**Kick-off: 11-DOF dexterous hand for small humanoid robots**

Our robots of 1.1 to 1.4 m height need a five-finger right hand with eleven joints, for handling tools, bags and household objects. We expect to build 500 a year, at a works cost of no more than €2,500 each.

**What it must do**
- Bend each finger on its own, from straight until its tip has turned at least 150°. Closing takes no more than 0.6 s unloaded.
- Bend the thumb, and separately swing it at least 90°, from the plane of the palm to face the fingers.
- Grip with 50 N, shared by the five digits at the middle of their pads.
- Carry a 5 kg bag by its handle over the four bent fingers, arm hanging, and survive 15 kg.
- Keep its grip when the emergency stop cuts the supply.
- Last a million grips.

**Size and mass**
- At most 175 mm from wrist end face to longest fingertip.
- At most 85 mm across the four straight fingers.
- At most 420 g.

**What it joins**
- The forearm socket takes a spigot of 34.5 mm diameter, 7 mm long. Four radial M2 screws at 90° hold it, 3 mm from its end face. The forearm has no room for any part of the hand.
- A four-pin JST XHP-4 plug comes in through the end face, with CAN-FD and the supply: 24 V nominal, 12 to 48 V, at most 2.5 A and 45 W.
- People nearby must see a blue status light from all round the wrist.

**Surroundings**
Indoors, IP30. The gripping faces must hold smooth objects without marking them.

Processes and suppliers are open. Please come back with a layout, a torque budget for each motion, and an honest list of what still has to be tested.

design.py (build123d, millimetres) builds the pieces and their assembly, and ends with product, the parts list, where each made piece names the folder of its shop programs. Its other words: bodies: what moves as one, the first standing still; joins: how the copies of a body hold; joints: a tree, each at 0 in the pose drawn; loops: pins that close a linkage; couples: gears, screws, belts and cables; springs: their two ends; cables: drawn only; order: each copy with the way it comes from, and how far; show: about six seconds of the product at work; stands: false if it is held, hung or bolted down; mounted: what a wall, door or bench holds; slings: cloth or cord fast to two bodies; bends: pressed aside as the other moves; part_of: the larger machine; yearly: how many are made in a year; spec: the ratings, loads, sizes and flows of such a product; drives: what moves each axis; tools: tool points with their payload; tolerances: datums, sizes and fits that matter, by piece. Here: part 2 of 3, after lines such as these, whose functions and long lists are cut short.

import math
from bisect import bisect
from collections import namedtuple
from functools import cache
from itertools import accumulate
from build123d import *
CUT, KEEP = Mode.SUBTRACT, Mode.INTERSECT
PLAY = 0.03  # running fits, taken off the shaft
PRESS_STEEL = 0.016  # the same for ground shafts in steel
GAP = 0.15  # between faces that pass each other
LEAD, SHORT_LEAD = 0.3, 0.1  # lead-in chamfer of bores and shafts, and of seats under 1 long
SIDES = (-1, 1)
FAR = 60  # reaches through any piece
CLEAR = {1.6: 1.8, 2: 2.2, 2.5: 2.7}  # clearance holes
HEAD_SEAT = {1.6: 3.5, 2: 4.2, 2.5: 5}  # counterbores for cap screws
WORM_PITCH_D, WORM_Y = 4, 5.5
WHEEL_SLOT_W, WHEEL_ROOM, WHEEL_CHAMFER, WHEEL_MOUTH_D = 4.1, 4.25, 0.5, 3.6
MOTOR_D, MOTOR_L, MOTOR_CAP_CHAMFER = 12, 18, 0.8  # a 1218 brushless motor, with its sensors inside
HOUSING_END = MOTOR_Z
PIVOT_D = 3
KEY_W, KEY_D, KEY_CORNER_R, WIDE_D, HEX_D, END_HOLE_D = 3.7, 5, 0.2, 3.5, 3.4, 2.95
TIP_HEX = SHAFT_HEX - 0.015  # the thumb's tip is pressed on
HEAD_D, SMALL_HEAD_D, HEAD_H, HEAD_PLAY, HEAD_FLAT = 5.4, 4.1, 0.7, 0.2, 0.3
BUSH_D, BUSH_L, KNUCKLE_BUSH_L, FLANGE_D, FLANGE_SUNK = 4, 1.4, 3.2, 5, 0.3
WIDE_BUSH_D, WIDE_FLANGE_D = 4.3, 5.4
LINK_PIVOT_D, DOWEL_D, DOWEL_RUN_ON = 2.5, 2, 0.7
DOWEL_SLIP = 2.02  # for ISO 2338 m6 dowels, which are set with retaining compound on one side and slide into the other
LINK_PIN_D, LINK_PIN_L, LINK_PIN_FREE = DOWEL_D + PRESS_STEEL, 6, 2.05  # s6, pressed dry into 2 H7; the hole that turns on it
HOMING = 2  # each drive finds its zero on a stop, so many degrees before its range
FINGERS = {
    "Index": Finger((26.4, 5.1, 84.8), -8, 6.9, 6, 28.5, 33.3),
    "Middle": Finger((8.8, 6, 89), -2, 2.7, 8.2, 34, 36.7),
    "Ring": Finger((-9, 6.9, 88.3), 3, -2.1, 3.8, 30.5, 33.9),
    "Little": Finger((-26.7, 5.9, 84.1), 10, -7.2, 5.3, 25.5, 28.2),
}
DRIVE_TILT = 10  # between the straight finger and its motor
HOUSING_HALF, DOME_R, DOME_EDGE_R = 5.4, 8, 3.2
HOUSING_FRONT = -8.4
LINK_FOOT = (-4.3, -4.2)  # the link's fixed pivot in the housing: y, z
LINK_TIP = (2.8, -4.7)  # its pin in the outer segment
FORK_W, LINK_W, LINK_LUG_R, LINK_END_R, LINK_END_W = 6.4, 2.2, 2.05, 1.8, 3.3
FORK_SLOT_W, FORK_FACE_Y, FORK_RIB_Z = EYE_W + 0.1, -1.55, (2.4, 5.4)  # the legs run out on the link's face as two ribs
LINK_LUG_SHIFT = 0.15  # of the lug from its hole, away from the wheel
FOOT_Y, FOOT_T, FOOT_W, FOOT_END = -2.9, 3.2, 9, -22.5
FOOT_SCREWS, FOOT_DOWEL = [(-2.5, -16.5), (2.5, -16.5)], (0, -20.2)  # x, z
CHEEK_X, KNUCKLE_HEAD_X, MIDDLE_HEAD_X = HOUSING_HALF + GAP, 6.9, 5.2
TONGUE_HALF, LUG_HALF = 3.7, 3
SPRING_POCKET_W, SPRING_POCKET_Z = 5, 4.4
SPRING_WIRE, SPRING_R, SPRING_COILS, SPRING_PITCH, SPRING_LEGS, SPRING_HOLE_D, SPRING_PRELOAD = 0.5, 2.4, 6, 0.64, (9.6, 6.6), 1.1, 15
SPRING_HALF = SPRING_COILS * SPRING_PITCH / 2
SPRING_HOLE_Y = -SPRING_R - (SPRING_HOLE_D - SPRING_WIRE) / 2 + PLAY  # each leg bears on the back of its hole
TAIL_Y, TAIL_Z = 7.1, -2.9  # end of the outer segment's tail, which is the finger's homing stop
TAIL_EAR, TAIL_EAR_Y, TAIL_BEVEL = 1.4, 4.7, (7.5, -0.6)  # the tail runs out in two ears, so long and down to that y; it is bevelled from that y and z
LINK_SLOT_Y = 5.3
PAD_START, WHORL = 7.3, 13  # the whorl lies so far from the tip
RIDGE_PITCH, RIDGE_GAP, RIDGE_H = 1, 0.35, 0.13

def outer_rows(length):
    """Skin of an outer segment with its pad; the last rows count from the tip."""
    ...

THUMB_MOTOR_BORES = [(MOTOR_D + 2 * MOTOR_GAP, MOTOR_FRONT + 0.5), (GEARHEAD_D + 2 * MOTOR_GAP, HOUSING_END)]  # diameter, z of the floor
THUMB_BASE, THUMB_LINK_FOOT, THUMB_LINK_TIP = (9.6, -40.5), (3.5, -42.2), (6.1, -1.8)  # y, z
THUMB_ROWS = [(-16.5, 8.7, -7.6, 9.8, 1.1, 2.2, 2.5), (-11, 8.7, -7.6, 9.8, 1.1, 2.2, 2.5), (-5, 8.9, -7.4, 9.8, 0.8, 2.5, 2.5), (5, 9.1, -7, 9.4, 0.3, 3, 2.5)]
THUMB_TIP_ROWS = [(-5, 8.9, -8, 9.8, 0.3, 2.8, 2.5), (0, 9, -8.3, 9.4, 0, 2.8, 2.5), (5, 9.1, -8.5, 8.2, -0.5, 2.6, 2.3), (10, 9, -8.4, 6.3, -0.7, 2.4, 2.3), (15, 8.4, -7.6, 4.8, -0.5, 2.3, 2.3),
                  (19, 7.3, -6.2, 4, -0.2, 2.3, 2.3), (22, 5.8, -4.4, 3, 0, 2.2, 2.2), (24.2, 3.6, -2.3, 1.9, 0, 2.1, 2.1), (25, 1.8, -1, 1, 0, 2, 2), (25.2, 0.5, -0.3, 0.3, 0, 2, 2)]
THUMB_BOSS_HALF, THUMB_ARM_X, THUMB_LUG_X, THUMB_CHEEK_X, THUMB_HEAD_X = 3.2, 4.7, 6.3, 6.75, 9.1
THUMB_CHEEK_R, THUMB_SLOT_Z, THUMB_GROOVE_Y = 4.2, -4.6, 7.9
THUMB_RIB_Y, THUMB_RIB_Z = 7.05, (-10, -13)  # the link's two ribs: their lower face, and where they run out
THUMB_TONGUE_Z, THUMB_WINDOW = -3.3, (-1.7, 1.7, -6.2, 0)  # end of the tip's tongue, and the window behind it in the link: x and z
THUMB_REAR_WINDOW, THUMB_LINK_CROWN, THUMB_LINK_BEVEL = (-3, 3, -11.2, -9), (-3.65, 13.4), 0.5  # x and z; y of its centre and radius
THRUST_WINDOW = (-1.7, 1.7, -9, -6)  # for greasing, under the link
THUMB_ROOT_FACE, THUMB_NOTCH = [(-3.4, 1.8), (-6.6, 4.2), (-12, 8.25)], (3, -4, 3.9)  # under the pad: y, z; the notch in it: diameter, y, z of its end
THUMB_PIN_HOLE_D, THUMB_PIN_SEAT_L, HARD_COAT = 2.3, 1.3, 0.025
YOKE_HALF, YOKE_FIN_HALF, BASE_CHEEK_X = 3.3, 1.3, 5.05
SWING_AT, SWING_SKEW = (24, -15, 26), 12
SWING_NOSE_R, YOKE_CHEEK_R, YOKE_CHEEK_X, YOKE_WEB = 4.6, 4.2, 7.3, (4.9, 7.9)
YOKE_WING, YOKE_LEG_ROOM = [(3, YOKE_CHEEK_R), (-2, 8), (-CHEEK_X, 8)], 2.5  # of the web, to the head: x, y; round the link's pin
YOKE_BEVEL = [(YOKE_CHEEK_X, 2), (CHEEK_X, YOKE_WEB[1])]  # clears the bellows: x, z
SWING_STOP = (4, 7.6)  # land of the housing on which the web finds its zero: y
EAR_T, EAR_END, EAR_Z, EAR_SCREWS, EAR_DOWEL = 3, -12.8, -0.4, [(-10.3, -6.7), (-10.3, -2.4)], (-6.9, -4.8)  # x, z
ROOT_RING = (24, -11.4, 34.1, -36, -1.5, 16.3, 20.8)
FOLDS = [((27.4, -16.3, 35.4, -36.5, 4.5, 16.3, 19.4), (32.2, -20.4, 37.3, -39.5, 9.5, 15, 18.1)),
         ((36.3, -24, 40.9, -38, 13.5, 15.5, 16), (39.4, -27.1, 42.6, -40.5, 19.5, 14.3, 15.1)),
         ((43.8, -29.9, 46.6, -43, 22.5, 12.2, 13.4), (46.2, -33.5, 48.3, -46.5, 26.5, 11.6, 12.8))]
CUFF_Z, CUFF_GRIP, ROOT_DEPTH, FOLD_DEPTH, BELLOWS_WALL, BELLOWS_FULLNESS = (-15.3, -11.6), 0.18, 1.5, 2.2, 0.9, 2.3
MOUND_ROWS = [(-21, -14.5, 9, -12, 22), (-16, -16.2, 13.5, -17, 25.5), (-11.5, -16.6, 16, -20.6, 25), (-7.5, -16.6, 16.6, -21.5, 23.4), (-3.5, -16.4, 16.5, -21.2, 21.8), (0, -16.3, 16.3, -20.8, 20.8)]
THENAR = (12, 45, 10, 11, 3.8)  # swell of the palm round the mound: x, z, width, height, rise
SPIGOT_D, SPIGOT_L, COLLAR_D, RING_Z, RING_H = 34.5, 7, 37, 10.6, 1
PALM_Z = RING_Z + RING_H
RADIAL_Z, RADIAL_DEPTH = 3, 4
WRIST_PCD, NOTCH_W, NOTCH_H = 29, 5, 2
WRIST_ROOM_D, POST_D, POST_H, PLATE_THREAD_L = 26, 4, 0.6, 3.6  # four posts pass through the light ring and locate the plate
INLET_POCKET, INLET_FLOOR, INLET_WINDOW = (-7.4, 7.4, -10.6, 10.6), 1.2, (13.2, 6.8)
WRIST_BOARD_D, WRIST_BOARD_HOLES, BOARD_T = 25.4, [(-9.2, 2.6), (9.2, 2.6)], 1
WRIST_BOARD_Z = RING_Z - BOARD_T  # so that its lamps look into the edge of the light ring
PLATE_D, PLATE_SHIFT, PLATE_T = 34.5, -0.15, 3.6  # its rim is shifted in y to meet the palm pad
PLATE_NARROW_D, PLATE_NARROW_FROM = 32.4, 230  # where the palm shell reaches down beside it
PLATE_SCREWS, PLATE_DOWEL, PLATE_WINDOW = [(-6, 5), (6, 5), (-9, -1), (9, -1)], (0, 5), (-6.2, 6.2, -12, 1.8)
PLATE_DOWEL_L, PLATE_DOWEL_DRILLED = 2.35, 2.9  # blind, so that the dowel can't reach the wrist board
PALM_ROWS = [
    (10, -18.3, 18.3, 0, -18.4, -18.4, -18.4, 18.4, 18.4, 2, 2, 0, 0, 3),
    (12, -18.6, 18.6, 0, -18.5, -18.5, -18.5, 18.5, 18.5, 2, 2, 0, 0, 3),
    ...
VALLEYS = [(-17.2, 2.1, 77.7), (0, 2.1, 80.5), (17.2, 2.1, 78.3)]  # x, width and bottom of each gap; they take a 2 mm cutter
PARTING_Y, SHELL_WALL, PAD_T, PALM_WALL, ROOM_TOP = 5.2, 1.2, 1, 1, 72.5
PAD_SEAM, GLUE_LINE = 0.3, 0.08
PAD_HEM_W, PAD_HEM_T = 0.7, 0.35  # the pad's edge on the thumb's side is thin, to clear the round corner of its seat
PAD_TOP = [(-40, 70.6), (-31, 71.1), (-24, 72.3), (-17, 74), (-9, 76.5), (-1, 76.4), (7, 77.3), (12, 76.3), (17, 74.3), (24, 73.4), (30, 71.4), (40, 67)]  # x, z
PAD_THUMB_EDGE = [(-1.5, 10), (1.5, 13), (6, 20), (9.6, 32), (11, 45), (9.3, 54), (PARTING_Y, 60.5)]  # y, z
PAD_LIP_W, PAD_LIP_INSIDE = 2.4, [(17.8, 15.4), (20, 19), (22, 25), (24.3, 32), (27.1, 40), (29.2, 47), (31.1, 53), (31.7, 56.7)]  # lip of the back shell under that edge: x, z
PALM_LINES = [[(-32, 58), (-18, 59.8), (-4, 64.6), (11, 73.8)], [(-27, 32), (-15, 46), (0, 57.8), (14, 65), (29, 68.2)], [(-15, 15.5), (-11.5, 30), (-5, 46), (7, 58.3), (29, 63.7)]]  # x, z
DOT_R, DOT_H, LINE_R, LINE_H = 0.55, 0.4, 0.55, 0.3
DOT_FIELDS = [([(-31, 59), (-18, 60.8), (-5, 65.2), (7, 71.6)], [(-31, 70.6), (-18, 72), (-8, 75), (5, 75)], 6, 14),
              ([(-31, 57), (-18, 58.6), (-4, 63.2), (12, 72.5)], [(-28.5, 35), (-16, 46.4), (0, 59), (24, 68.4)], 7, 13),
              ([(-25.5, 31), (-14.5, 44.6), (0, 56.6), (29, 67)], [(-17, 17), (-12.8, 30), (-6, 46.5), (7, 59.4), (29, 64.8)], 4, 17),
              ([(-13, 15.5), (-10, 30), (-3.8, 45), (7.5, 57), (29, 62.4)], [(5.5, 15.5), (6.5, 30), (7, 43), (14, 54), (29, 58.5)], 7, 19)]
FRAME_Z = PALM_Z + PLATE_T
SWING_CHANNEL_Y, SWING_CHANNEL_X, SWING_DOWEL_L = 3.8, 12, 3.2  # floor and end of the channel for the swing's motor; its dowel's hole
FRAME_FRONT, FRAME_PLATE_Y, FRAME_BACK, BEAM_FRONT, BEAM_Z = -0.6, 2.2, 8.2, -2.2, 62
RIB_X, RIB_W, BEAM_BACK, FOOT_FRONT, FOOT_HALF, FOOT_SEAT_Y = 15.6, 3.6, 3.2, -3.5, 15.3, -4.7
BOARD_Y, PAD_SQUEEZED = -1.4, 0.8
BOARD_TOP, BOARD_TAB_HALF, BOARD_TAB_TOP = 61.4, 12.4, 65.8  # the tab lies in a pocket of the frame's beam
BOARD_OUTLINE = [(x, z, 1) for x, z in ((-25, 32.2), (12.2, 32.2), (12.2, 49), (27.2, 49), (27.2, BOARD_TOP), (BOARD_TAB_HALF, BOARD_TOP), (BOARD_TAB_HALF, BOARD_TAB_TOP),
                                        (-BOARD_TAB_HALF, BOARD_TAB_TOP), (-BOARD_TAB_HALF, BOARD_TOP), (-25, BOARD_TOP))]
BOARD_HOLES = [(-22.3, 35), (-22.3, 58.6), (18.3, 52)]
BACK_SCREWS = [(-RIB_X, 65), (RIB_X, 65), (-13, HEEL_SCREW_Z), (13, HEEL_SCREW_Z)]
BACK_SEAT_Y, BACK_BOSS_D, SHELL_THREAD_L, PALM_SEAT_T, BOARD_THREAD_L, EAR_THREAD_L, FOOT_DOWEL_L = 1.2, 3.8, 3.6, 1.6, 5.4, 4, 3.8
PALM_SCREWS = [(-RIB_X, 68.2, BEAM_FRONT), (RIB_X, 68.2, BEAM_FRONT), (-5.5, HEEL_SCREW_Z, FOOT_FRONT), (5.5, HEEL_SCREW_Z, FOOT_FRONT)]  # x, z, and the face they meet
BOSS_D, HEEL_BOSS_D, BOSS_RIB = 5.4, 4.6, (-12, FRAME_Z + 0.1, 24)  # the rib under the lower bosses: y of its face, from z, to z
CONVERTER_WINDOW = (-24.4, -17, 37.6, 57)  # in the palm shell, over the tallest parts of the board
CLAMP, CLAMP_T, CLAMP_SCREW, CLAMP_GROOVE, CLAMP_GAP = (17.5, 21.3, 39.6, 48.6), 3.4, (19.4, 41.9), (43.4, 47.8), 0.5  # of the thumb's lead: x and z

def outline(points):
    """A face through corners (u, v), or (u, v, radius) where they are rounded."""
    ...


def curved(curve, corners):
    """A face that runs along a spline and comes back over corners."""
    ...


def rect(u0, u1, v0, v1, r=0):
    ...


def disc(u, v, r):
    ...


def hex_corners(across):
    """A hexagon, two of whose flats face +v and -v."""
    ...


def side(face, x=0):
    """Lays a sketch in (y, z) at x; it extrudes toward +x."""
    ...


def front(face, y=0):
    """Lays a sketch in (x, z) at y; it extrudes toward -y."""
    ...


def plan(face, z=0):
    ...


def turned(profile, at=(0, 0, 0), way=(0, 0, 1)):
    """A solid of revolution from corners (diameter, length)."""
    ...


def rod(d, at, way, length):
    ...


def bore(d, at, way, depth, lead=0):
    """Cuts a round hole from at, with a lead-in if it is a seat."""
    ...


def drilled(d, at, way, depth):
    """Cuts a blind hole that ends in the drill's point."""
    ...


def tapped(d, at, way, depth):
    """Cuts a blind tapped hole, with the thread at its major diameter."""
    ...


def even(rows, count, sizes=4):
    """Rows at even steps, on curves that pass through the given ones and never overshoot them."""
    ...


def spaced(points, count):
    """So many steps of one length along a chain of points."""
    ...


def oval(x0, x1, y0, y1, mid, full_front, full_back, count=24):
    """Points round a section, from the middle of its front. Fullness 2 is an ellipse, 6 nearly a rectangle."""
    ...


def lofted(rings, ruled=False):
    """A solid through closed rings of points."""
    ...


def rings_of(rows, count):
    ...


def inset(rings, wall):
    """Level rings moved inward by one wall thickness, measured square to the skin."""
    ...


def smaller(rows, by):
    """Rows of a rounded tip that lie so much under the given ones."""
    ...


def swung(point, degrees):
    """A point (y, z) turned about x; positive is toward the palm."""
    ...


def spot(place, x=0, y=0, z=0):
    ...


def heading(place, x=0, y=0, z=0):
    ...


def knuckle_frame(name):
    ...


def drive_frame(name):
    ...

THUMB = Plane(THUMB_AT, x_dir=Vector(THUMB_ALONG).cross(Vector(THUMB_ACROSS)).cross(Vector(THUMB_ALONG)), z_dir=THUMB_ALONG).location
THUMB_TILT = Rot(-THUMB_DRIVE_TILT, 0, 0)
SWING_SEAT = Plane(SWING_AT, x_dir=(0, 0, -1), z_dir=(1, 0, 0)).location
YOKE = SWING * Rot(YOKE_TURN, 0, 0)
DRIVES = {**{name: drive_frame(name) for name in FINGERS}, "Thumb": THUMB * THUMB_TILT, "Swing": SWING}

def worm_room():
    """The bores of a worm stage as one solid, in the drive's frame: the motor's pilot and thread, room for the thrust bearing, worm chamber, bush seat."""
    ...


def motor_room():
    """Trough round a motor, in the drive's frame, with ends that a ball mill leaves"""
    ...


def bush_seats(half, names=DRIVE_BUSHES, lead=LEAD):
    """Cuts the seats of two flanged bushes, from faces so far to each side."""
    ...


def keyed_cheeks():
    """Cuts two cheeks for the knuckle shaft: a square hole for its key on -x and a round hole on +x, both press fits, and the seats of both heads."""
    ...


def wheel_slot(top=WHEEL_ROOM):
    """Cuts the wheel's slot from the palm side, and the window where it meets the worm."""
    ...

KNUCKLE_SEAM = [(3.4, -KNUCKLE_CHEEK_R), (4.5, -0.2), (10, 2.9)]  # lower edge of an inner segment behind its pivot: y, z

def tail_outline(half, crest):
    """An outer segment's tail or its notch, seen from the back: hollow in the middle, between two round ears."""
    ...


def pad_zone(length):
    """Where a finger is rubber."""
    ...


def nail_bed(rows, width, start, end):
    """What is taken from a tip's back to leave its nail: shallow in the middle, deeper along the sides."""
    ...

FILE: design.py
def make_outer_segment(name):
    """Solid second segment with its nail; the pad's seat faces the palm."""
    length, s, (tip_y, tip_z) = FINGERS[name].outer, SPRING_POCKET_W / 2, LINK_TIP
    rows, ears = outer_rows(length), tail_outline(TONGUE_HALF + 0.02, TAIL_Z)
    ear_z, (bevel_y, bevel_z) = ears.bounding_box().min.Y, TAIL_BEVEL
    with BuildPart() as segment:
        add(lofted(rings_of(rows, 34)))
        add(pad_zone(length), mode=CUT)
        add(nail_bed(rows[2:], 7.2, length - 10.2, length - 1), mode=CUT)
        extrude(side(outline([(-9, 3), (-3.5, 2, 3), (-3.3, -2.8, 2.5), (3.25, -7.15, 1.85), (LINK_SLOT_Y, -4.1), (2 * TAIL_Y - bevel_y, -4.1), (TAIL_Y, TAIL_Z), TAIL_BEVEL, (9, bevel_z), (9, FAR), (-9, FAR)])), FAR, both=True, mode=KEEP)
        extrude(front(rect(-6, 6, -9, -1).cut(ears), TAIL_EAR_Y), -4, mode=CUT)
        for way in SIDES:
            extrude(side(outline([(-9, -9), (9, -9), (9, -0.6), (1.8, 5.6, 5), (-9, 5.2)]), way * TONGUE_HALF), way * 4, mode=CUT)
            extrude(side(outline([(-9, -9), (9, -9), (9, ear_z - 0.1), (TAIL_EAR_Y, ear_z - 0.1), (2.4, TAIL_Z, 1.6), (-1.5, -4.4), (-9, -4.4)]), way * LUG_HALF), way * 4, mode=CUT)
        extrude(front(outline([(-s, -9), (s, -9), (s, SPRING_POCKET_Z, 1.05), (-s, SPRING_POCKET_Z, 1.05)]), 0.6), 9, mode=CUT)
        extrude(front(rect(-s, s, -3, 3, 1.05), 2.9), 9, mode=CUT)
        extrude(front(rect(-LINK_END_W / 2 - 0.1, LINK_END_W / 2 + 0.1, -12, -1.4, 1.55), LINK_SLOT_Y), 12, mode=CUT)
        bore(SPRING_HOLE_D, (-SPRING_HALF, SPRING_HOLE_Y, SPRING_POCKET_Z - 1.2), (0, 0, 1), SPRING_LEGS[1] - SPRING_POCKET_Z + 1.5)
        bush_seats(TONGUE_HALF, ["Pivot bush"] * 2, SHORT_LEAD)
        bore(DOWEL_D, (-8, tip_y, tip_z), (1, 0, 0), 16)
    return segment.part


def fingerprint(rows, centre, loops, lines):
    """The grooves between a pad's ridges: slanted loops round centre, and straight lines near the root."""
    grooves = []
    for r in (RIDGE_PITCH * (k + 0.6) for k in range(loops)):
        loop = Face(Wire([Edge.make_ellipse(r + 2.2 + RIDGE_GAP, r + RIDGE_GAP)]), [Wire([Edge.make_ellipse(r + 2.2, r)])])
        grooves += ((Pos(*centre) * Rot(0, 0, 62) * loop) & rect(-12, 12, lines[-1] + 0.8 if lines else 0, FAR)).faces()
    grooves += [rect(-12, 12, z, z + RIDGE_GAP) for z in lines]
    under = lofted(rings_of(smaller(rows, RIDGE_H), 34))
    return Compound([Solid.extrude(front(g, 3), (0, -15, 0)) for g in grooves]).cut(under)


@cache
def finger_pad_skin(name):
    length = FINGERS[name].outer
    rows, lines = outer_rows(length), [PAD_START + 0.6 + 0.8 * k for k in range(int((length - 25.5) / 0.8))]
    skin = lofted(rings_of(rows, 34))
    return skin.cut(fingerprint(rows, (0.3, length - WHORL), 10, lines))


def make_finger_pad(name):
    with BuildPart() as pad:
        add(finger_pad_skin(name))
        add(pad_zone(FINGERS[name].outer), mode=KEEP)
    return pad.part


def link_ends(name):
    """A forked link's two pivots, in the inner segment's frame."""
    return swung(LINK_FOOT, -DRIVE_TILT), (LINK_TIP[0], FINGERS[name].inner + LINK_TIP[1])


def link_frame(name):
    foot, tip = link_ends(name)
    return Pos(0, *foot) * Rot(-math.degrees(math.atan2(tip[0] - foot[0], tip[1] - foot[1])), 0, 0)


def make_link(name):
    """Forked link from the housing to the outer segment, along z. Its back is hollowed to pass the wheel."""
    length, wheel, fork, bar = math.dist(*link_ends(name)), link_frame(name).inverse().position, FORK_W / 2, LINK_W / 2
    with BuildPart() as link:
        extrude(side(outline([(-LINK_LUG_SHIFT - LINK_LUG_R, 0), (0.6, 0), (wheel.Y - 4.1, 3.2, 2.1), (wheel.Y - 4.1, 6.2, 2.1), (bar, 9.5, 3), (bar, length), (-bar, length), (-bar, 11, 10), (FORK_FACE_Y, FORK_RIB_Z[1], 4),
                              (-LINK_LUG_SHIFT - LINK_LUG_R, FORK_RIB_Z[0], 4)])), fork, both=True)
        extrude(side(disc(-LINK_LUG_SHIFT, 0, LINK_LUG_R + 0.02)), fork, both=True)
        extrude(side(disc(0, length, LINK_END_R)), fork, both=True)
        for way in SIDES:
            taper = [(fork + 0.4, 2.2, 0), (bar, 10.5, 6), (bar, length - 3.4, 2.1), (LINK_END_W / 2, length - 2, 0), (LINK_END_W / 2, length + 4, 0), (6, length + 4, 0), (6, 2.2, 0)]
            extrude(front(outline([(way * x, z, r) for x, z, r in taper])), 5, both=True, mode=CUT)
        extrude(front(rect(-FORK_SLOT_W / 2, FORK_SLOT_W / 2, -6, 2.4, 1.05)), 5, both=True, mode=CUT)
        extrude(front(rect(0.2 - FORK_SLOT_W / 2, FORK_SLOT_W / 2 - 0.2, 0, 9), FORK_FACE_Y), 3, mode=CUT)
        bore(LINK_PIVOT_D, (-5, 0, 0), (1, 0, 0), 10)
        bore(LINK_PIN_FREE, (-5, 0, length), (1, 0, 0), 10)
    return link.part


def link_pin_profile(allowance=0):
    d, lead = LINK_PIN_D + allowance, 0.15
    return [(0, 0), (LINK_PIN_D - 2 * lead, 0), (d, lead + allowance / 2), (d, LINK_PIN_L - lead - allowance / 2), (LINK_PIN_D - 2 * lead, LINK_PIN_L), (0, LINK_PIN_L)]


def make_link_pin():
    """Hardened and ground pin on which a link turns"""
    with BuildPart() as pin:
        add(turned(link_pin_profile()))
    return pin.part


def make_spring():
    """Torsion spring on the middle pivot, wound about z and stress-relieved. Its legs lie along y. A fist stresses it to half the wire's strength."""
    coil = Edge.make_helix(SPRING_PITCH, 2 * SPRING_HALF, SPRING_R, center=(0, 0, -SPRING_HALF))
    with BuildPart() as spring:
        sweep(Plane(coil.position_at(0), z_dir=coil.tangent_at(0)) * disc(0, 0, SPRING_WIRE / 2), coil, is_frenet=True)
        for way, length in zip(SIDES, reversed(SPRING_LEGS)):
            add(rod(SPRING_WIRE - 0.01, (SPRING_R, -way * 0.05, way * SPRING_HALF), (0, way, 0), length + 0.05))
    return spring.part


# ---------------------------------------------------------------- thumb
def thumb_shoulder(y):
    """A point of the body's shoulder behind its cheeks, which is the thumb's homing stop."""
    return (y, 0.7 - 0.12 * y)


def make_thumb_body():
    """Holds the thumb's motor and worm. Two cheeks carry the tip, and two arms reach back to the yoke."""
    (base_y, base_z), r, c, b = THUMB_BASE, THUMB_CHEEK_R, THUMB_CHEEK_X, THUMB_BOSS_HALF
    with BuildPart() as body:
        add(lofted(rings_of(THUMB_ROWS, 10)))
        extrude(side(outline([(-9, -17), (-9, -12), (-5.8, -7.6), (-4, -6.2, 2.1), (-r, r, r - 0.15), (r, r, r - 0.15), thumb_shoulder(r + 0.1), thumb_shoulder(11), (11, -17)])), FAR, both=True, mode=KEEP)
        for way in SIDES:
            add(turned([(0, 0), (7.4, 0), (5.4, 1.5), (0, 1.5)], (way * 8, 0, 0), (way, 0, 0)))
            arm = [(0.5, -16), (THUMB_GROOVE_Y, -16), (THUMB_GROOVE_Y, -21.5, 6), (base_y + 3.4, base_z + 0.5, 3), (base_y + 2.4, base_z - 3.7, 2.4), (base_y - 3.3, base_z - 2.8, 2.6), (4.8, -33, 8), (2, -24, 6)]
            extrude(side(outline(arm), way * (YOKE_HALF + GAP)), way * 2.75)
            extrude(side(rect(-9, 20, -50, -35), way * BASE_CHEEK_X), way * 3, mode=CUT)
            extrude(side(rect(-12, 12, THUMB_SLOT_Z, 9), way * b), way * (c - b), mode=CUT)
        # Boss of the worm, between the tip's lugs
        extrude(side(rect(-12, 12, THUMB_SLOT_Z, 9)), b, both=True, mode=CUT)
        extrude(side(outline([(-2.6, THUMB_SLOT_Z), (-2.6, 2.6, 2.5), (3.9, 2.85), (THUMB_GROOVE_Y, 1.7, 0.6), (THUMB_GROOVE_Y, THUMB_SLOT_Z)])), b, both=True)
        extrude(front(rect(-THUMB_ARM_X - GAP, THUMB_ARM_X + GAP, -20, 0), THUMB_GROOVE_Y), -4, mode=CUT)
        extrude(front(rect(*THRUST_WINDOW, 1.05), THUMB_GROOVE_Y), 1.5, mode=CUT)
        for way in SIDES:  # for the link's ribs
            extrude(front(rect(way * b, way * (THUMB_ARM_X + GAP), THUMB_RIB_Z[1] - 0.5, -3, 0.8), THUMB_RIB_Y - GAP), -4, mode=CUT)
        extrude(plan(rect(-WHEEL_SLOT_W / 2, WHEEL_SLOT_W / 2, -9, 4.25, 1.05), THUMB_SLOT_Z), 12, mode=CUT)
        extrude(front(rect(-WHEEL_SLOT_W / 2, WHEEL_SLOT_W / 2, -3.6, 0, 1.05), 5), -6, mode=CUT)
        add(THUMB_TILT * worm_room(), mode=CUT)
        for d, z in THUMB_MOTOR_BORES:
            add(THUMB_TILT * rod(d, (0, WORM_Y, z), (0, 0, -1), 30), mode=CUT)
        bore(WIDE_D + 0.2, (-5, 0, 0), (1, 0, 0), 10)
        for way, seat in zip(SIDES, (WIDE_BUSH_D, BUSH_D)):
            extrude(plan(outline([(way * (b - 0.9), THUMB_GROOVE_Y + 0.1), (way * (b + 0.1), THUMB_GROOVE_Y + 0.1), (way * (b + 0.1), THUMB_GROOVE_Y - 0.9)]), THUMB_SLOT_Z), 9, mode=CUT)
            bore(seat, (way * 5, 0, 0), (way, 0, 0), 6)
            bore(SMALL_HEAD_D + HEAD_PLAY, (way * THUMB_HEAD_X, 0, 0), (way, 0, 0), 2)
        with Locations((0, base_y, base_z)):
            for way in SIDES:
                bore(FLANGE_D + 0.2, (way * BASE_CHEEK_X, 0, 0), (-way, 0, 0), FLANGE_SUNK)
            bore(BUSH_D, (-6, 0, 0), (1, 0, 0), 12)
    return body.part


def thumb_pad_zone():
    edge = outline([*THUMB_ROOT_FACE[:0:-1], (-0.7, 6, 2.1), (-1.5, 15, 30), (-0.7, 28), (-12, 28)])
    return Solid.extrude(side(edge, -12), (24, 0, 0)).cut(Solid.extrude(front(rect(-3.5, 3.5, 10.4, 18, 3), 2), (0, -5.8, 0)))  # with its locating rib


def make_thumb_tip():
    """Pressed on the thumb's shaft, and hard anodised. The link's pins turn in its two lugs."""
    (pin_y, pin_z), b, a, r = THUMB_LINK_TIP, THUMB_BOSS_HALF + GAP, THUMB_ARM_X + GAP, THUMB_CHEEK_R + 0.3
    (edge_y, edge_z), _, top = THUMB_ROOT_FACE
    notch_d, notch_y, notch_z = THUMB_NOTCH
    shoulder = [swung(thumb_shoulder(y), HOMING) for y in (11, r + 0.1)]
    with BuildPart() as tip:
        add(lofted(rings_of(THUMB_TIP_ROWS, 28)))
        extrude(side(outline([top, (edge_y, edge_z, 2.1), (-3, -3, 2.9), (3.5, -3), (5.7, -4.1, 1.8), (8.4, THUMB_TONGUE_Z), (11, THUMB_TONGUE_Z), (11, FAR), (top[0], FAR)])), FAR, both=True, mode=KEEP)
        add(thumb_pad_zone(), mode=CUT)
        add(nail_bed(THUMB_TIP_ROWS[1:], 11.6, 10.5, 23.8), mode=CUT)
        for way in SIDES:
            extrude(side(outline([(-11, -6), (11, -6), *shoulder, (r - 0.1, r, 3.9), (-3.2, r, 3.5), (-5.6, 2), (-11, 1)]), way * THUMB_LUG_X), way * 4, mode=CUT)
            extrude(front(rect(way * (b - 2 * GAP + 0.1), way * a, -8, 0.6, 0.8), 7), -5, mode=CUT)
            bore(THUMB_PIN_HOLE_D, (way * 4, pin_y, pin_z), (way, 0, 0), 4)
        extrude(plan(rect(-b, b, -4.3, 6.9, 1.05), 4.2), -12, mode=CUT)
        extrude(plan(rect(-b, b, 0, 8.15, 1.05), 2.4), -12, mode=CUT)
        extrude(plan(rect(-a, a, 3.6, 8.15, 1.05), 0.6), -12, mode=CUT)
        bore(notch_d, (0, notch_y, notch_z), (0, 0, -1), 6)
        extrude(side(outline(hex_corners(TIP_HEX))), 10, both=True, mode=CUT)
    return tip.part


@cache
def thumb_pad_skin():
    skin = lofted(rings_of(THUMB_TIP_ROWS, 28))
    return skin.cut(fingerprint(THUMB_TIP_ROWS, (0.5, 12.5), 10, []))


def make_thumb_pad():
    with BuildPart() as pad:
        add(thumb_pad_skin())
        add(thumb_pad_zone(), mode=KEEP)
    return pad.part

def make_thumb_link():
    """Steel link on the back of the thumb, forked at both ends. Two ribs carry the tip's fork into its plate."""
    (foot_y, foot_z), (tip_y, tip_z), under, a, b = THUMB_LINK_FOOT, THUMB_LINK_TIP, THUMB_GROOVE_Y + GAP, THUMB_ARM_X, THUMB_BOSS_HALF + GAP
    ribs = [(tip_y - 0.6, tip_z - 1.2), (THUMB_RIB_Y, -4.3, 1.6), (THUMB_RIB_Y, THUMB_RIB_Z[0], 4), (under, THUMB_RIB_Z[1], 4)]
    edge = THUMB_LINK_CROWN[0] + math.sqrt(THUMB_LINK_CROWN[1] ** 2 - a * a) - THUMB_LINK_BEVEL
    with BuildPart() as link:
        extrude(side(outline([*ribs, (under, -20.5, 6), (foot_y - 0.9, foot_z), (foot_y + 1.3, foot_z), (10, -20.5, 8), (10, -3.6, 2), (tip_y + 1, tip_z + 1.2)])), a, both=True)
        extrude(side(disc(tip_y, tip_z, LINK_END_R)), a, both=True)
        extrude(side(disc(foot_y, foot_z, LINK_END_R + 0.1)), a, both=True)
        extrude(plan(disc(0, *THUMB_LINK_CROWN), -50), FAR, mode=KEEP)
        for way in SIDES:
            extrude(plan(outline([(way * (a + 1), edge - 1), (way * (a + 1), edge + 2), (way * (a - 2), edge + 2)]), -20), FAR, mode=CUT)
            extrude(front(outline([(way * x, z, r) for x, z, r in ((a + 0.6, -15, 0), (YOKE_HALF - GAP, -19.5, 3), (YOKE_HALF - GAP, -50, 0), (8, -50, 0), (8, -15, 0))])), 15, both=True, mode=CUT)
        extrude(front(rect(-b, b, -16, 5), under), 15, mode=CUT)
        extrude(front(rect(-b, b, THUMB_TONGUE_Z - 0.4, 5, 1.05)), 15, both=True, mode=CUT)
        for window in (THUMB_WINDOW, THUMB_REAR_WINDOW):
            extrude(front(rect(*window, 1.05)), 15, both=True, mode=CUT)
        extrude(front(rect(-YOKE_FIN_HALF - GAP, YOKE_FIN_HALF + GAP, -50, foot_z + 4, 1.05)), 15, both=True, mode=CUT)
        bore(DOWEL_D, (-6, tip_y, tip_z), (1, 0, 0), 12)
        bore(LINK_PIN_FREE, (-6, foot_y, foot_z), (1, 0, 0), 12)
    return link.part


def thumb_pin_profile(allowance=0):
    seat, journal, end = DOWEL_D + PRESS_STEEL + allowance, THUMB_PIN_HOLE_D - HARD_COAT - PLAY + allowance, THUMB_LUG_X - THUMB_ARM_X
    return [(0, -end), (journal - 0.3, -end), (journal, 0.15 - end), (journal, 0), (seat, 0), (seat, THUMB_PIN_SEAT_L - 0.2), (seat - 0.3, THUMB_PIN_SEAT_L), (0, THUMB_PIN_SEAT_L)]


def make_thumb_pin():
    """Hardened pin, pressed into a leg of the thumb's link up to its shoulder, at z = 0"""
    with BuildPart() as pin:
        add(turned(thumb_pin_profile()))
    return pin.part


YOKE_HEAD = YOKE.inverse() * THUMB  # the thumb's frame, seen from the yoke


def make_thumb_yoke():
    """Swings on its housing. A wing of its web carries the head, with the thumb's base pivot and a fin for the fixed end of its link"""
    (base_y, base_z), (foot_y, foot_z), (web, face), r, x = THUMB_BASE, THUMB_LINK_FOOT, YOKE_WEB, YOKE_CHEEK_R, YOKE_CHEEK_X
    head = [(base_y + 3, base_z + 3, 2.9), (base_y - 2.4, base_z + 3, 2.2), (foot_y + 1.8, foot_z + 2.1, 2.1), (foot_y - 2, foot_z + 2, 1.9), (foot_y - 1.6, -53), (base_y + 1.5, -54), (base_y + 3, base_z - 3, 4)]
    leg_y, leg_z = foot_y + YOKE_LEG_ROOM, foot_z - YOKE_LEG_ROOM
    with BuildPart() as yoke:
        extrude(YOKE_HEAD * side(outline(head)), YOKE_HALF, both=True)
        extrude(YOKE_HEAD * side(rect(0, leg_y, -FAR, 0), -YOKE_FIN_HALF), -3, mode=CUT)
        extrude(plan(rect(-FAR, FAR, -FAR, FAR), web), -FAR, mode=CUT)
        extrude(side(outline([(-r, -r, r - 0.05), (r, -r, r - 0.05), (r, face), (-r, face, 6)])), x, both=True)
        extrude(plan(outline([*YOKE_WING, (YOKE_WING[-1][0], r)]), web), face - web)
        extrude(YOKE_HEAD * side(rect(-9, leg_y, leg_z, 0, 2.1), YOKE_FIN_HALF), 15, mode=CUT)
        extrude(front(outline([*YOKE_BEVEL, (x, face)])), r, both=True, mode=CUT)
        extrude(front(rect(-CHEEK_X, CHEEK_X, -9, web)), 9, both=True, mode=CUT)
        keyed_cheeks()
        add(YOKE_HEAD * rod(PIVOT_D, (-4, base_y, base_z), (1, 0, 0), 8), mode=CUT)
        add(YOKE_HEAD * rod(DOWEL_D, (-2, foot_y, foot_z), (1, 0, 0), 4), mode=CUT)
    return yoke.part


EAR, EAR_Y = Rot(-SWING_SKEW, 0, 0), FRAME_FRONT - SWING_AT[1]  # the seat's frame, seen from the swing's drive; and the ear's face in it
EAR_ROOT = (HOUSING_END + EAR_Y * math.sin(math.radians(SWING_SKEW))) / math.cos(math.radians(SWING_SKEW))


def make_swing_housing():
    """Worm housing of the thumb's swing, with two bushes, a land that stops the yoke, and a slanted back and ear that lie on the frame"""
    n, stop, (stop_from, stop_to) = SWING_NOSE_R, YOKE_WEB[0], SWING_STOP
    back = [swung((EAR_Y, z), -SWING_SKEW) for z in (EAR_ROOT, EAR_Z)]
    with BuildPart() as housing:
        extrude(side(outline([*back, (stop_to + 1, stop, 2), (stop_from - 0.4, stop, 2), (1.5, n, 4.1), (-n, n, n - 0.05), (-n, -1.1, 4), (0.2, HOUSING_END)])), HOUSING_HALF, both=True)
        extrude(EAR * front(outline([(-HOUSING_HALF, EAR_ROOT), (EAR_END, EAR_ROOT, 1.5), (EAR_END, EAR_Z, 1.5), (-HOUSING_HALF, EAR_Z)]), EAR_Y), EAR_T)
        wheel_slot(12)
        add(worm_room(), mode=CUT)
        bush_seats(HOUSING_HALF)
        for x, z in EAR_SCREWS:
            bore(CLEAR[2], spot(EAR, x, EAR_Y, z), heading(EAR, y=-1), EAR_T)
        bore(DOWEL_SLIP, spot(EAR, EAR_DOWEL[0], EAR_Y, EAR_DOWEL[1]), heading(EAR, y=-1), EAR_T, LEAD)
    return housing.part


def ring_plane(ring, shift=0):
    x, y, z, turn, tilt = ring[:5]
    place = Pos(x, y, z) * Rot(0, 0, turn) * Rot(0, -tilt, 0) * Pos(shift, 0, 0)
    return Plane(place.position, x_dir=heading(place, y=-1), z_dir=heading(place, x=1))


def bellows_ring(ring, shift, less):
    half, high, plane = ring[5] - less, ring[6] - less, ring_plane(ring, shift)
    return [tuple(plane.from_local_coords(p)) for p in oval(-half, half, -high, high, 0, BELLOWS_FULLNESS, BELLOWS_FULLNESS)]


def cuff_ring(z, more):
    _, half, y0, y1, *rest = THUMB_ROWS[0]
    points = [tuple(spot(THUMB, x, y, z)) for x, y in oval(-half - more, half + more, y0 - more, y1 + more, *rest)]
    return points[1:] + points[:1]


def half_ring(ring, start):
    at = lambda i: Vector(ring[i % len(ring)])
    end = start + len(ring) // 2
    return Edge.make_spline([at(i) for i in range(start, end + 1)], tangents=[(at(i + 1) - at(i - 1)) / 2 for i in (start, end)], parameters=list(range(end - start + 1)), scale=False)


@cache
def bellows_skin(inside):
    """Outside of the bellows, or the core that hollows it: half a wall to either side of its middle surface."""
    half, deep, (start, end) = BELLOWS_WALL / 2, FOLD_DEPTH, CUFF_Z
    flank = [(0.2, deep + half), (0.5, half)]  # shift along a fold's axis, depth under its crest
    rings = [bellows_ring(ROOT_RING, shift, ROOT_DEPTH + half) for shift in (-1.6, 0.6)]
    for near, far in FOLDS:
        rings += [bellows_ring(near, shift, less) for shift, less in flank] + [bellows_ring(far, -shift, less) for shift, less in flank[::-1]]
    rings += [cuff_ring(z, half - CUFF_GRIP) for z in (start, end)]
    rings = [[Vector(p) for p in zip(r[::3], r[1::3], r[2::3])] for r in spaced([[v for p in ring for v in p] for ring in rings], 72)]
    for _ in range(3):  # rounds the folds
        rings = [rings[0], *([(p + q * 2 + r) / 4 for p, q, r in zip(*three)] for three in zip(rings, rings[1:], rings[2:])), rings[-1]]
    skin = []
    for k, ring in enumerate(rings):
        square = (ring[6] - ring[0]).cross(ring[12] - ring[0])
        onward = [square if k in (0, len(rings) - 1) else rings[k + 1][i] - rings[k - 1][i] for i in range(len(ring))]
        skin.append([tuple(p + (ring[(i + 1) % len(ring)] - ring[i - 1]).cross(onward[i]).normalized() * (-half if inside else half)) for i, p in enumerate(ring)])
    for _ in range(2 * inside):  # the core runs on past both ends
        skin = [[tuple(Vector(p) - ring_plane(ROOT_RING).z_dir * 0.6) for p in skin[0]], *skin, [tuple(Vector(p) + heading(THUMB, z=0.6)) for p in skin[-1]]]
    return Solid.make_loft([Wire([half_ring(ring, start) for start in (6, 18)]) for ring in skin])


def make_bellows():
    with BuildPart() as bellows:
        add(bellows_skin(False))
        add(bellows_skin(True), mode=CUT)
    return bellows.part


# ---------------------------------------------------------------- palm
def ease(t):
    t = max(0, min(1, t))
    return t * t * (3 - 2 * t)


@cache
def palm_rings():
    """Level sections of the palm's skin, with its thenar swell, knuckle humps and the valleys between them."""
    rings = []
    for z, x0, x1, mid, left, centre, right, sides, back, full_front, full_back, front_valley, back_valley, wide in even(PALM_ROWS, 32, 3):
        ring = []
        for x, y in oval(x0, x1, centre, back, mid, full_front, full_back, 112):
            valley = sum(math.exp((1.2 - math.hypot(x - at, 1.2)) / wide) for at, *_ in VALLEYS)
            valley -= 0.17 * valley ** 6  # rounds its bottom
            if y > mid:
                y = mid + (y - mid) * (back + (sides - back) * ease((abs(x) - 10) / 14) - back_valley * valley - mid) / (back - mid)
            else:
                y = mid + (y - mid) * (centre + (left - centre) * ease((4 - x) / 30) + (right - centre) * ease((x + 4) / 18) + front_valley * valley - mid) / (centre - mid)
                y -= THENAR[4] * math.exp(-((x - THENAR[0]) / THENAR[2]) ** 2 - ((z - THENAR[1]) / THENAR[3]) ** 2)
            ring.append((x, y, z))
        rings.append(ring)
    return rings


@cache
def palm_skin(under=0, top=FAR * 2, pad=False):
    """The skin, or what lies so far under it. For the pad, its rings start on the back."""
    rings = inset(palm_rings(), under) if under else palm_rings()
    start = len(rings[0]) // 2 * pad
    return lofted([ring[start:] + ring[:start] for ring in rings if ring[0][2] < top])


def block(x0, x1, y0, y1, z0, z1):
    return Solid.make_box(x1 - x0, y1 - y0, z1 - z0, Plane((x0, y0, z0)))


@cache
def palm_side():
    """All that lies before the back shell's rim."""
    rim = curved(PAD_THUMB_EDGE, [(PARTING_Y, 100), (-FAR, 100), (-FAR, PAD_THUMB_EDGE[0][1])])
    return Solid.extrude(side(rim, 8), (FAR, 0, 0)).fuse(block(-FAR, 8, -FAR, PARTING_Y, PAD_THUMB_EDGE[0][1], 100))


@cache
def palm_pad_zone(seam=0):
    """The seat of the palm pad, or the pad itself, which keeps a seam from the step round it."""
    zone = palm_side() & Solid.extrude(front(curved([(x, z - seam) for x, z in PAD_TOP], [(40, PALM_Z), (-40, PALM_Z)]), 20), (0, -FAR, 0))
    little = curved([(5.7, 53), (4.7, 62), (2.5, 68), (0, 70.4), (-3, 72.8)], [(-3, 80), (8, 80), (8, 53)])
    index = outline([(PARTING_Y + 1, PAD_THUMB_EDGE[-1][1] - 0.8), (-1, 67.2), (-8, 73.6), (-8, 85), (PARTING_Y + 1, 85)])
    sides = Solid.extrude(side(little, -27), (-20, 0, 0)), Solid.extrude(Pos(0, 0, -2.7) * side(index, 40), (-20, 0, 9))
    return zone.cut(*(Pos(0, -seam * 0.7, -seam * 0.7) * solid for solid in sides))


@cache
def knuckle_cuts():
    """What leaves four finger roots at the top of the palm."""
    edges, cuts = [-FAR, *(at for at, *_ in VALLEYS), FAR], []
    low, bend, high = KNUCKLE_SEAM
    seam = outline([(-14, -6.8), (-6.6, -4.7, 4), (-1.5, -4.3, 4), (low[0] + 0.5, -4.3, 3.6), (bend[0] + 0.3, bend[1] - 0.2, 2), (2 * high[0] - bend[0] + 0.3, 2 * high[1] - bend[1] - 0.2), (16, 20), (-14, 20)])
    for name, x0, x1 in zip(reversed(FINGERS), edges, edges[1:]):
        cuts.append((knuckle_frame(name) * Solid.extrude(side(seam, -15), (30, 0, 0))) & block(x0, x1, -FAR, FAR, 0, 120))
    return [Solid.extrude(front(rect(at - w / 2, at + w / 2, z, 100, w / 2 - 0.01), 30), (0, -FAR, 0)) for at, w, z in VALLEYS] + cuts


def finger_room(name, rows):
    """Room for a knuckle housing in one shell, through rows (z, y). It opens toward the parting without undercut."""
    place, w, wires = drive_frame(name), HOUSING_HALF + 0.3, []
    way = heading(place.inverse(), y=1)
    for z, y in rows:
        start = -4 if y > 0 else 4
        shift = (start - y) * way.X / way.Y
        wires.append(plan(outline([(-w, y, 3.3 if y > 0 else 2.1), (w, y, 3.3 if y > 0 else 2.1), (w + max(shift, 0), start), (min(shift, 0) - w, start)]), z).outer_wire())
    return place * Solid.make_loft(wires, ruled=True)


def boss(d, at, depth, run):
    """A screw boss along y, drawn out by run to the nearest wall."""
    (x0, _, z0), (x1, _, z1) = at, Vector(at) + run
    section = rect(min(x0, x1) - d / 2, max(x0, x1) + d / 2, min(z0, z1) - d / 2, max(z0, z1) + d / 2, d / 2 - 0.01)
    return Solid.extrude(front(section, at[1]), depth)


def along_pad_edge(width):
    """All that lies behind a line so far before the palm pad's edge on the thumb's side."""
    return Solid.extrude(side(curved([(y - width, z) for y, z in PAD_THUMB_EDGE], [(20, PAD_THUMB_EDGE[-1][1]), (20, PAD_THUMB_EDGE[0][1])]), 8), (FAR, 0, 0))


def pad_lip():
    """Ledge under the palm pad's edge on the thumb's side, where the palm shell is open"""
    (_, low), *_, (_, high) = PAD_LIP_INSIDE
    outside = curved(PAD_LIP_INSIDE, [(40, high), (40, low)])
    return palm_skin(PAD_T, 81) & along_pad_edge(PAD_LIP_W) & Solid.extrude(front(outside, 20), (0, -FAR, 0))


def make_back_shell():
    """Back of the hand. Its four bosses are screwed to the frame from the palm side."""
    room = palm_skin(SHELL_WALL, ROOM_TOP + 1)
    with BuildPart() as shell:
        add(palm_skin())
        add([palm_side(), block(-FAR, FAR, -FAR, FAR, 0, PALM_Z)], mode=CUT)
        add(room.cut(*(boss(BACK_BOSS_D, (x, FRAME_BACK, z), (0, 20, 0), (x * (z < BEAM_Z), 0, 0)) for x, z in BACK_SCREWS)), mode=CUT)
        add(pad_lip())
        for name in ("Index", "Little"):
            add(drive_frame(name) * motor_room(), mode=CUT)
        for name in FINGERS:
            add(finger_room(name, [(-19, 10.9), (-7.2, 10.9), (-4, 10.05), (0, 8.4), (2.2, 8.15), (6, 6.3)]), mode=CUT)
        for cut in knuckle_cuts():
            add(cut, mode=CUT)
        for x, z in BACK_SCREWS:
            tapped(1.6, (x, FRAME_BACK, z), (0, 1, 0), SHELL_THREAD_L)
    return shell.part


def make_palm_shell():
    """Carries the palm pad, and shows above it as the four finger roots."""
    room = palm_skin(PAD_T + PALM_WALL, ROOM_TOP + 1).cut(block(-FAR, FAR, -FAR, *BOSS_RIB))
    with BuildPart() as shell:
        add(palm_skin())
        add(block(-FAR, FAR, -FAR, PARTING_Y, PALM_Z + 0.6, 100), mode=KEEP)
        extrude(front(outline([(-12.5, 0), (-12.5, BOSS_RIB[1] + 0.1, 2.1), (9.6, BOSS_RIB[1] + 0.1), (9.6, 44, 6), (19, 57, 6), (FAR, 57), (FAR, 0)]), 20), FAR, mode=CUT)  # for the thumb
        extrude(side(outline([(-0.5, 10), (PARTING_Y + 1, 10), (PARTING_Y + 1, 52), (3.4, 36)])), -FAR, mode=CUT)
        add(palm_pad_zone().cut(palm_skin(PAD_T, 81)), mode=CUT)
        add(room.cut(*(boss(BOSS_D if z > BEAM_Z else HEEL_BOSS_D, (x, y, z), (0, -25, 0), (0, 0, 10 * (z > BEAM_Z))) for x, z, y in PALM_SCREWS)), mode=CUT)
        for x0, x1, top in ((-18, -2, 76.3), (-9, 9, 73), (1.4, 18, 76.3), (-25, 30.4, 72.3)):  # for the frame's beam
            extrude(front(rect(x0, x1, 68, top, 2.1), BEAM_FRONT), -10, mode=CUT)
        extrude(front(rect(*CONVERTER_WINDOW, 2.1)), 12, mode=CUT)
        for name in FINGERS:
            add(finger_room(name, [(-17, -4.2), (-11.4, -6.3), (-9.2, HOUSING_FRONT - 0.25), (-2, HOUSING_FRONT - 0.25)]), mode=CUT)
        for cut in knuckle_cuts():
            add(cut, mode=CUT)
        for x, z, y in PALM_SCREWS:
            bore(CLEAR[1.6], (x, y, z), (0, -1, 0), 3)
            bore(HEAD_SEAT[1.6], (x, y - PALM_SEAT_T, z), (0, -1, 0), 25)
    return shell.part


def mound(under):
    """Swell of the pad from which the bellows rises, or its hollow."""
    rows = [(s - (1.2 * under if s == 0 else 0), a + under, b - under, low + under, high - under) for s, a, b, low, high in MOUND_ROWS]
    return lofted([[tuple(ring_plane(ROOT_RING, s).from_local_coords(p)) for p in oval(-b, -a, -high, -low, 0, BELLOWS_FULLNESS, BELLOWS_FULLNESS)] for s, a, b, low, high in even(rows, 12, 5)])


def palm_relief(skin):
    """Three raised lines, and rows of dots that flow between them."""
    trace = lambda points, count: [Edge.make_spline([Vector(*p) for p in points]).position_at(k / count) for k in range(count + 1)]
    on_palm = lambda x, z: skin.find_intersection_points(Axis((x, -FAR, z), (0, 1, 0)))[0]
    relief, dots = [], []
    for line in PALM_LINES:
        path = Edge.make_spline([at - out * (LINE_R - LINE_H) for at, out in (on_palm(p.X, p.Y) for p in trace(line, 20))])
        relief.append(Solid.sweep(Plane(path.position_at(0), z_dir=path.tangent_at(0)) * disc(0, 0, LINE_R), Wire([path])))
    keep_off = [p for line in PALM_LINES for p in trace(line, 70)]
    for first, second, rows, count in DOT_FIELDS:
        for row in range(rows):
            for a, b in list(zip(trace(first, 2 * count), trace(second, 2 * count)))[row % 2::2]:
                p = a + (b - a) * ((row + 0.5) / rows)
                if all((p - q).length > 1.5 for q in keep_off) and all((p - q).length > 1.75 for q in dots):
                    dots.append(p)
    for at, out in (on_palm(p.X, p.Y) for p in dots):
        relief.append(Plane(at - out * (DOT_R - DOT_H), x_dir=-out, z_dir=out.cross(Vector(1, 0, 0))) * Solid.make_sphere(DOT_R))
    return relief


@cache
def palm_pad_skins():
    """Outside of the palm pad, and all that it lies over."""
    outside = palm_skin(0, 81, True).fuse(mound(0))
    mouth = lofted([bellows_ring(ROOT_RING, shift, ROOT_DEPTH) for shift in (-3, 7)], ruled=True)
    return outside.fuse(*palm_relief(outside)), palm_skin(PAD_T - GLUE_LINE, 81, True).fuse(mound(PAD_T), mouth, palm_skin(PAD_HEM_T, 81, True) & along_pad_edge(PAD_HEM_W))


def make_palm_pad():
    outside, inside = palm_pad_skins()
    with BuildPart() as pad:
        add(palm_pad_zone(PAD_SEAM).cut(inside))
        add(outside, mode=KEEP)
    return pad.part


# ---------------------------------------------------------------- frame, wrist and boards
SWING_SCREWS = [spot(SWING_SEAT, x, EAR_Y, z) for x, z in EAR_SCREWS]
SWING_DOWEL = spot(SWING_SEAT, EAR_DOWEL[0], EAR_Y, EAR_DOWEL[1])
WRIST_SCREWS = [(WRIST_PCD / 2 * math.cos(a), WRIST_PCD / 2 * math.sin(a)) for a in (math.radians(45 + 90 * k) for k in range(4))]
BOARD_BOSS_D = 4
SWING_CHANNEL_Z = SWING_AT[2] - MOTOR_D / 2 - 0.3
# The plate's screw holes under the swing's channel are tapped through into it
PLATE_THREADS = {(x, y): PLATE_THREAD_L if y > SWING_CHANNEL_Y else SWING_CHANNEL_Z - FRAME_Z + 0.5 for x, y in PLATE_SCREWS}


def make_frame():
    """Carries five drives, the main board and both shells"""
    z0, rib, sz, tab = FRAME_Z, RIB_W / 2, SWING_AT[2], BOARD_TAB_HALF + 0.5
    motor_low, motor_high = SWING_CHANNEL_Z, sz + HOUSING_HALF + 0.2
    with BuildPart() as frame:
        extrude(front(outline([(-FOOT_HALF, z0), (FOOT_HALF, z0), (21.8, 27, 4), (23.6, 33, 4), (23.6, 47, 4), (29.6, 60, 4), (30, 71.4, 2), (14.6, 72, 2.1), (14.4, 75.8, 1.2), (2.3, 75.7, 1.2), (2.3, 72.2, 2.1), (-2.9, 72.2, 2.1), (-2.9, 75.5, 1.2), (-14.5, 75.4, 1.2), (-14.7, 71.6, 2.1),
                               (-29.5, 70.8, 2), (-29.5, 58, 4), (-25, 32, 1.5), (-18, 31.6, 2.1), (-18, 20, 3)]), FRAME_BACK), FRAME_BACK - FOOT_FRONT)
        # Steps of the palm side: foot, plate, beam; the channel for the swing's motor, and the pocket for the board's tab
        extrude(side(outline([(-9, motor_low), (FRAME_FRONT, motor_low), (FRAME_FRONT, BEAM_Z), (BEAM_FRONT, BEAM_Z), (BEAM_FRONT, 80), (-9, 80)])), FAR, both=True, mode=CUT)
        extrude(front(rect(-40, SWING_CHANNEL_X, motor_low, motor_high, 2.1), SWING_CHANNEL_Y), 12, mode=CUT)
        extrude(front(rect(-tab, tab, BEAM_Z - 4, BOARD_TAB_TOP + 0.5, 1.55), FRAME_FRONT), 12, mode=CUT)
        for x, z in BOARD_HOLES:
            add(rod(BOARD_BOSS_D, (x, FRAME_FRONT, z), (0, -1, 0), FRAME_FRONT - BOARD_Y))
        x, z = max(BOARD_HOLES, key=lambda hole: hole[1])
        add(block(x - BOARD_BOSS_D / 2, x + BOARD_BOSS_D / 2, BOARD_Y, FRAME_FRONT, z, BEAM_Z))
        # Channels for the finger motors between three ribs, and two windows for the plugs
        for x0, x1, low in ((-40, -RIB_X - rib, 38), (rib - RIB_X, -rib, 40), (rib, RIB_X - rib, 40), (RIB_X + rib, 40, 39)):
            extrude(front(rect(x0, x1, low, 60, 2.1), FRAME_PLATE_Y), -12, mode=CUT)
            extrude(front(rect(x0, x1, 50, 90), BEAM_BACK), -12, mode=CUT)
        for way in SIDES:
            extrude(front(rect(way * (RIB_X + rib - 0.7), way * 40, 41, 57, 2.1), FRAME_PLATE_Y), -12, mode=CUT)
        extrude(front(rect(-40, 40, 69, 90), BEAM_BACK), -12, mode=CUT)
        for x0, x1, low in ((rib - RIB_X, -rib, motor_high + 1.5), (rib, RIB_X - rib - 1, motor_high + 0.9)):
            extrude(front(rect(x0, x1, low, 48.4, 1.55)), 12, both=True, mode=CUT)
        for name in (*FINGERS, "Swing"):
            add(DRIVES[name] * motor_room(), mode=CUT)
        for name in FINGERS:
            place, w = drive_frame(name), FOOT_W / 2 + 0.05
            extrude(place * front(rect(-w, w, FOOT_END - 0.1, 0, 1.55), FOOT_Y), -4, mode=CUT)
            for x, z in FOOT_SCREWS:
                add([place * rod(CLEAR[2], (x, FOOT_Y, z), (0, -1, 0), 6), place * rod(HEAD_SEAT[2], (x, FOOT_SEAT_Y, z), (0, -1, 0), 6)], mode=CUT)
            bore(DOWEL_SLIP, spot(place, FOOT_DOWEL[0], FOOT_Y, FOOT_DOWEL[1]), heading(place, y=-1), 6, LEAD)
        for at in SWING_SCREWS:
            tapped(2, at, (0, 1, 0), EAR_THREAD_L)
        bore(DOWEL_SLIP, SWING_DOWEL, (0, 1, 0), SWING_DOWEL_L, LEAD)
        drilled(DOWEL_D - 0.1, SWING_DOWEL, (0, 1, 0), SWING_DOWEL_L + DOWEL_RUN_ON)
        for x, z in BOARD_HOLES:
            tapped(1.6, (x, BOARD_Y, z), (0, 1, 0), BOARD_THREAD_L)
        for x, z in BACK_SCREWS:
            bore(CLEAR[1.6], (x, BACK_SEAT_Y, z), (0, 1, 0), 12)
            bore(HEAD_SEAT[1.6], (x, BACK_SEAT_Y, z), (0, -1, 0), 12)
        for x, z, y in PALM_SCREWS:
            tapped(1.6, (x, y, z), (0, 1, 0), SHELL_THREAD_L + 0.4)
        bore(1.6, (CLAMP_SCREW[0], FRAME_FRONT, CLAMP_SCREW[1]), (0, 1, 0), FRAME_PLATE_Y - FRAME_FRONT)
        for (x, y), depth in PLATE_THREADS.items():
            tapped(2, (x, y, z0), (0, 0, 1), depth)
        bore(DOWEL_SLIP, (*PLATE_DOWEL, z0), (0, 0, 1), FOOT_DOWEL_L, LEAD)
        drilled(DOWEL_D - 0.1, (*PLATE_DOWEL, z0), (0, 0, 1), FOOT_DOWEL_L + DOWEL_RUN_ON)
    return frame.part

def make_lead_clamp():
    """Grips the thumb's lead on the frame, so that its movement doesn't reach the plug. Its x and y are the hand's x and z"""
    with BuildPart() as clamp:
        extrude(rect(*CLAMP, 0.4), CLAMP_T)
        extrude(rect(0, FAR, *CLAMP_GROOVE), CLAMP_GAP, mode=CUT)
        bore(CLEAR[1.6], (*CLAMP_SCREW, 0), (0, 0, 1), CLAMP_T)
    return clamp.part


def flange_profile():
    top, rim = PALM_Z + POST_H, WRIST_PCD + POST_D + 0.4
    return [(0, 0), (SPIGOT_D - 0.8, 0), (SPIGOT_D, 0.4), (SPIGOT_D, SPIGOT_L), (COLLAR_D, SPIGOT_L), (COLLAR_D, RING_Z), (rim, RING_Z), (rim, top), (0, top)]


def make_wrist_flange():
    """Spigot and collar. The arm holds it by four radial M2 screws, and its plug comes in through the end face."""
    with BuildPart() as flange:
        revolve(Plane.XZ * outline([(d / 2, z) for d, z in flange_profile()]), Axis.Z)
        extrude(plan(disc(0, 0, COLLAR_D).cut(*(disc(x, y, POST_D / 2) for x, y in WRIST_SCREWS)), RING_Z), RING_H + POST_H, mode=CUT)
        bore(WRIST_ROOM_D, (0, 0, WRIST_BOARD_Z), (0, 0, 1), FAR)
        extrude(plan(rect(*INLET_POCKET, 2.1), INLET_FLOOR), WRIST_BOARD_Z, mode=CUT)
        with BuildSketch():
            RectangleRounded(*INLET_WINDOW, 1.55)
        extrude(amount=INLET_FLOOR, mode=CUT)
        for k in range(4):
            turn = Rot(0, 0, 90 * k)
            extrude(turn * Rot(0, 0, 45) * rect((WRIST_PCD - NOTCH_W) / 2, 24, -NOTCH_W / 2, NOTCH_W / 2, NOTCH_W / 2 - 0.01), NOTCH_H, mode=CUT)
            tapped(2, spot(turn, SPIGOT_D / 2, 0, RADIAL_Z), heading(turn, x=-1), RADIAL_DEPTH)
        with Locations(*((x, y, PALM_Z + POST_H) for x, y in WRIST_SCREWS)):
            Hole(CLEAR[2] / 2)
        for x, y in WRIST_BOARD_HOLES:
            tapped(1.6, (x, y, WRIST_BOARD_Z), (0, 0, -1), SHELL_THREAD_L)
    return flange.part


PLATE_SEAT_Z, POST_SEAT_D = PALM_Z + 1.55, POST_D + 0.1


def make_wrist_plate():
    """Joins the frame to the flange, and carries the lower edge of the palm pad"""
    with BuildPart() as plate:
        extrude(plan(disc(0, PLATE_SHIFT, PLATE_D / 2), PALM_Z), PLATE_T)
        with BuildSketch() as beside:
            add(outline([(0, 0), swung((FAR, 0), PLATE_NARROW_FROM), (-FAR, PARTING_Y + 1), (0, PARTING_Y + 1)]))
            Circle(PLATE_NARROW_D / 2, mode=CUT)
            fillet(beside.vertices().sort_by_distance((0, 0, 0))[:2], 1.55)
        extrude(amount=FAR, mode=CUT)
        extrude(rect(*PLATE_WINDOW, 1.55), FAR, mode=CUT)
        for x, y in WRIST_SCREWS:
            bore(2, (x, y, PALM_Z), (0, 0, 1), PLATE_T)
            bore(POST_SEAT_D, (x, y, PALM_Z), (0, 0, 1), POST_H)
        for x, y in WRIST_BOARD_HOLES:
            bore(HEAD_SEAT[1.6], (x, y, PALM_Z), (0, 0, 1), POST_H)
        for x, y in PLATE_SCREWS:
            bore(CLEAR[2], (x, y, FRAME_Z), (0, 0, -1), 6)
            bore(HEAD_SEAT[2], (x, y, PLATE_SEAT_Z), (0, 0, -1), 6)
        bore(DOWEL_SLIP, (*PLATE_DOWEL, FRAME_Z), (0, 0, -1), PLATE_DOWEL_L, LEAD)
        bore(DOWEL_D - 0.1, (*PLATE_DOWEL, FRAME_Z), (0, 0, -1), PLATE_DOWEL_DRILLED)
    return plate.part


RING_BORE, RING_NOTCH_D = WRIST_ROOM_D + 0.2, POST_D + 0.4


def make_light_ring():
    """Opal ring that takes the light of twelve lamps in at its bore, and spreads it to its rim."""
    with BuildPart() as ring:
        with BuildSketch():
            Circle(COLLAR_D / 2)
            Circle(RING_BORE / 2, mode=CUT)
            with Locations(*WRIST_SCREWS):
                Circle(RING_NOTCH_D / 2, mode=CUT)
        extrude(amount=RING_H)
    return ring.part


def make_main_board():
    """Bare board; its x and y are the hand's x and z"""
    with BuildPart() as board:
        extrude(outline(BOARD_OUTLINE), BOARD_T)
        with Locations(*((x, z, BOARD_T) for x, z in BOARD_HOLES)):
            Hole(CLEAR[1.6] / 2)
    return board.part


def make_wrist_board():
    """Bare board"""
    with BuildPart() as board:
        extrude(disc(0, 0, WRIST_BOARD_D / 2), BOARD_T)
        with Locations(*((x, y, BOARD_T) for x, y in WRIST_BOARD_HOLES)):
            Hole(CLEAR[1.6] / 2)
    return board.part


THERMAL_PAD = [(-24, 38, 1), (-15, 38, 1), (-15, 50, 1), (15.5, 50, 1), (15.5, 55, 1), (20.6, 55, 1), (20.6, 60.5, 1), (-19.5, 60.5, 1), (-19.5, 56, 1), (-24, 56, 1)]  # x, z
THERMAL_PAD_T = 1
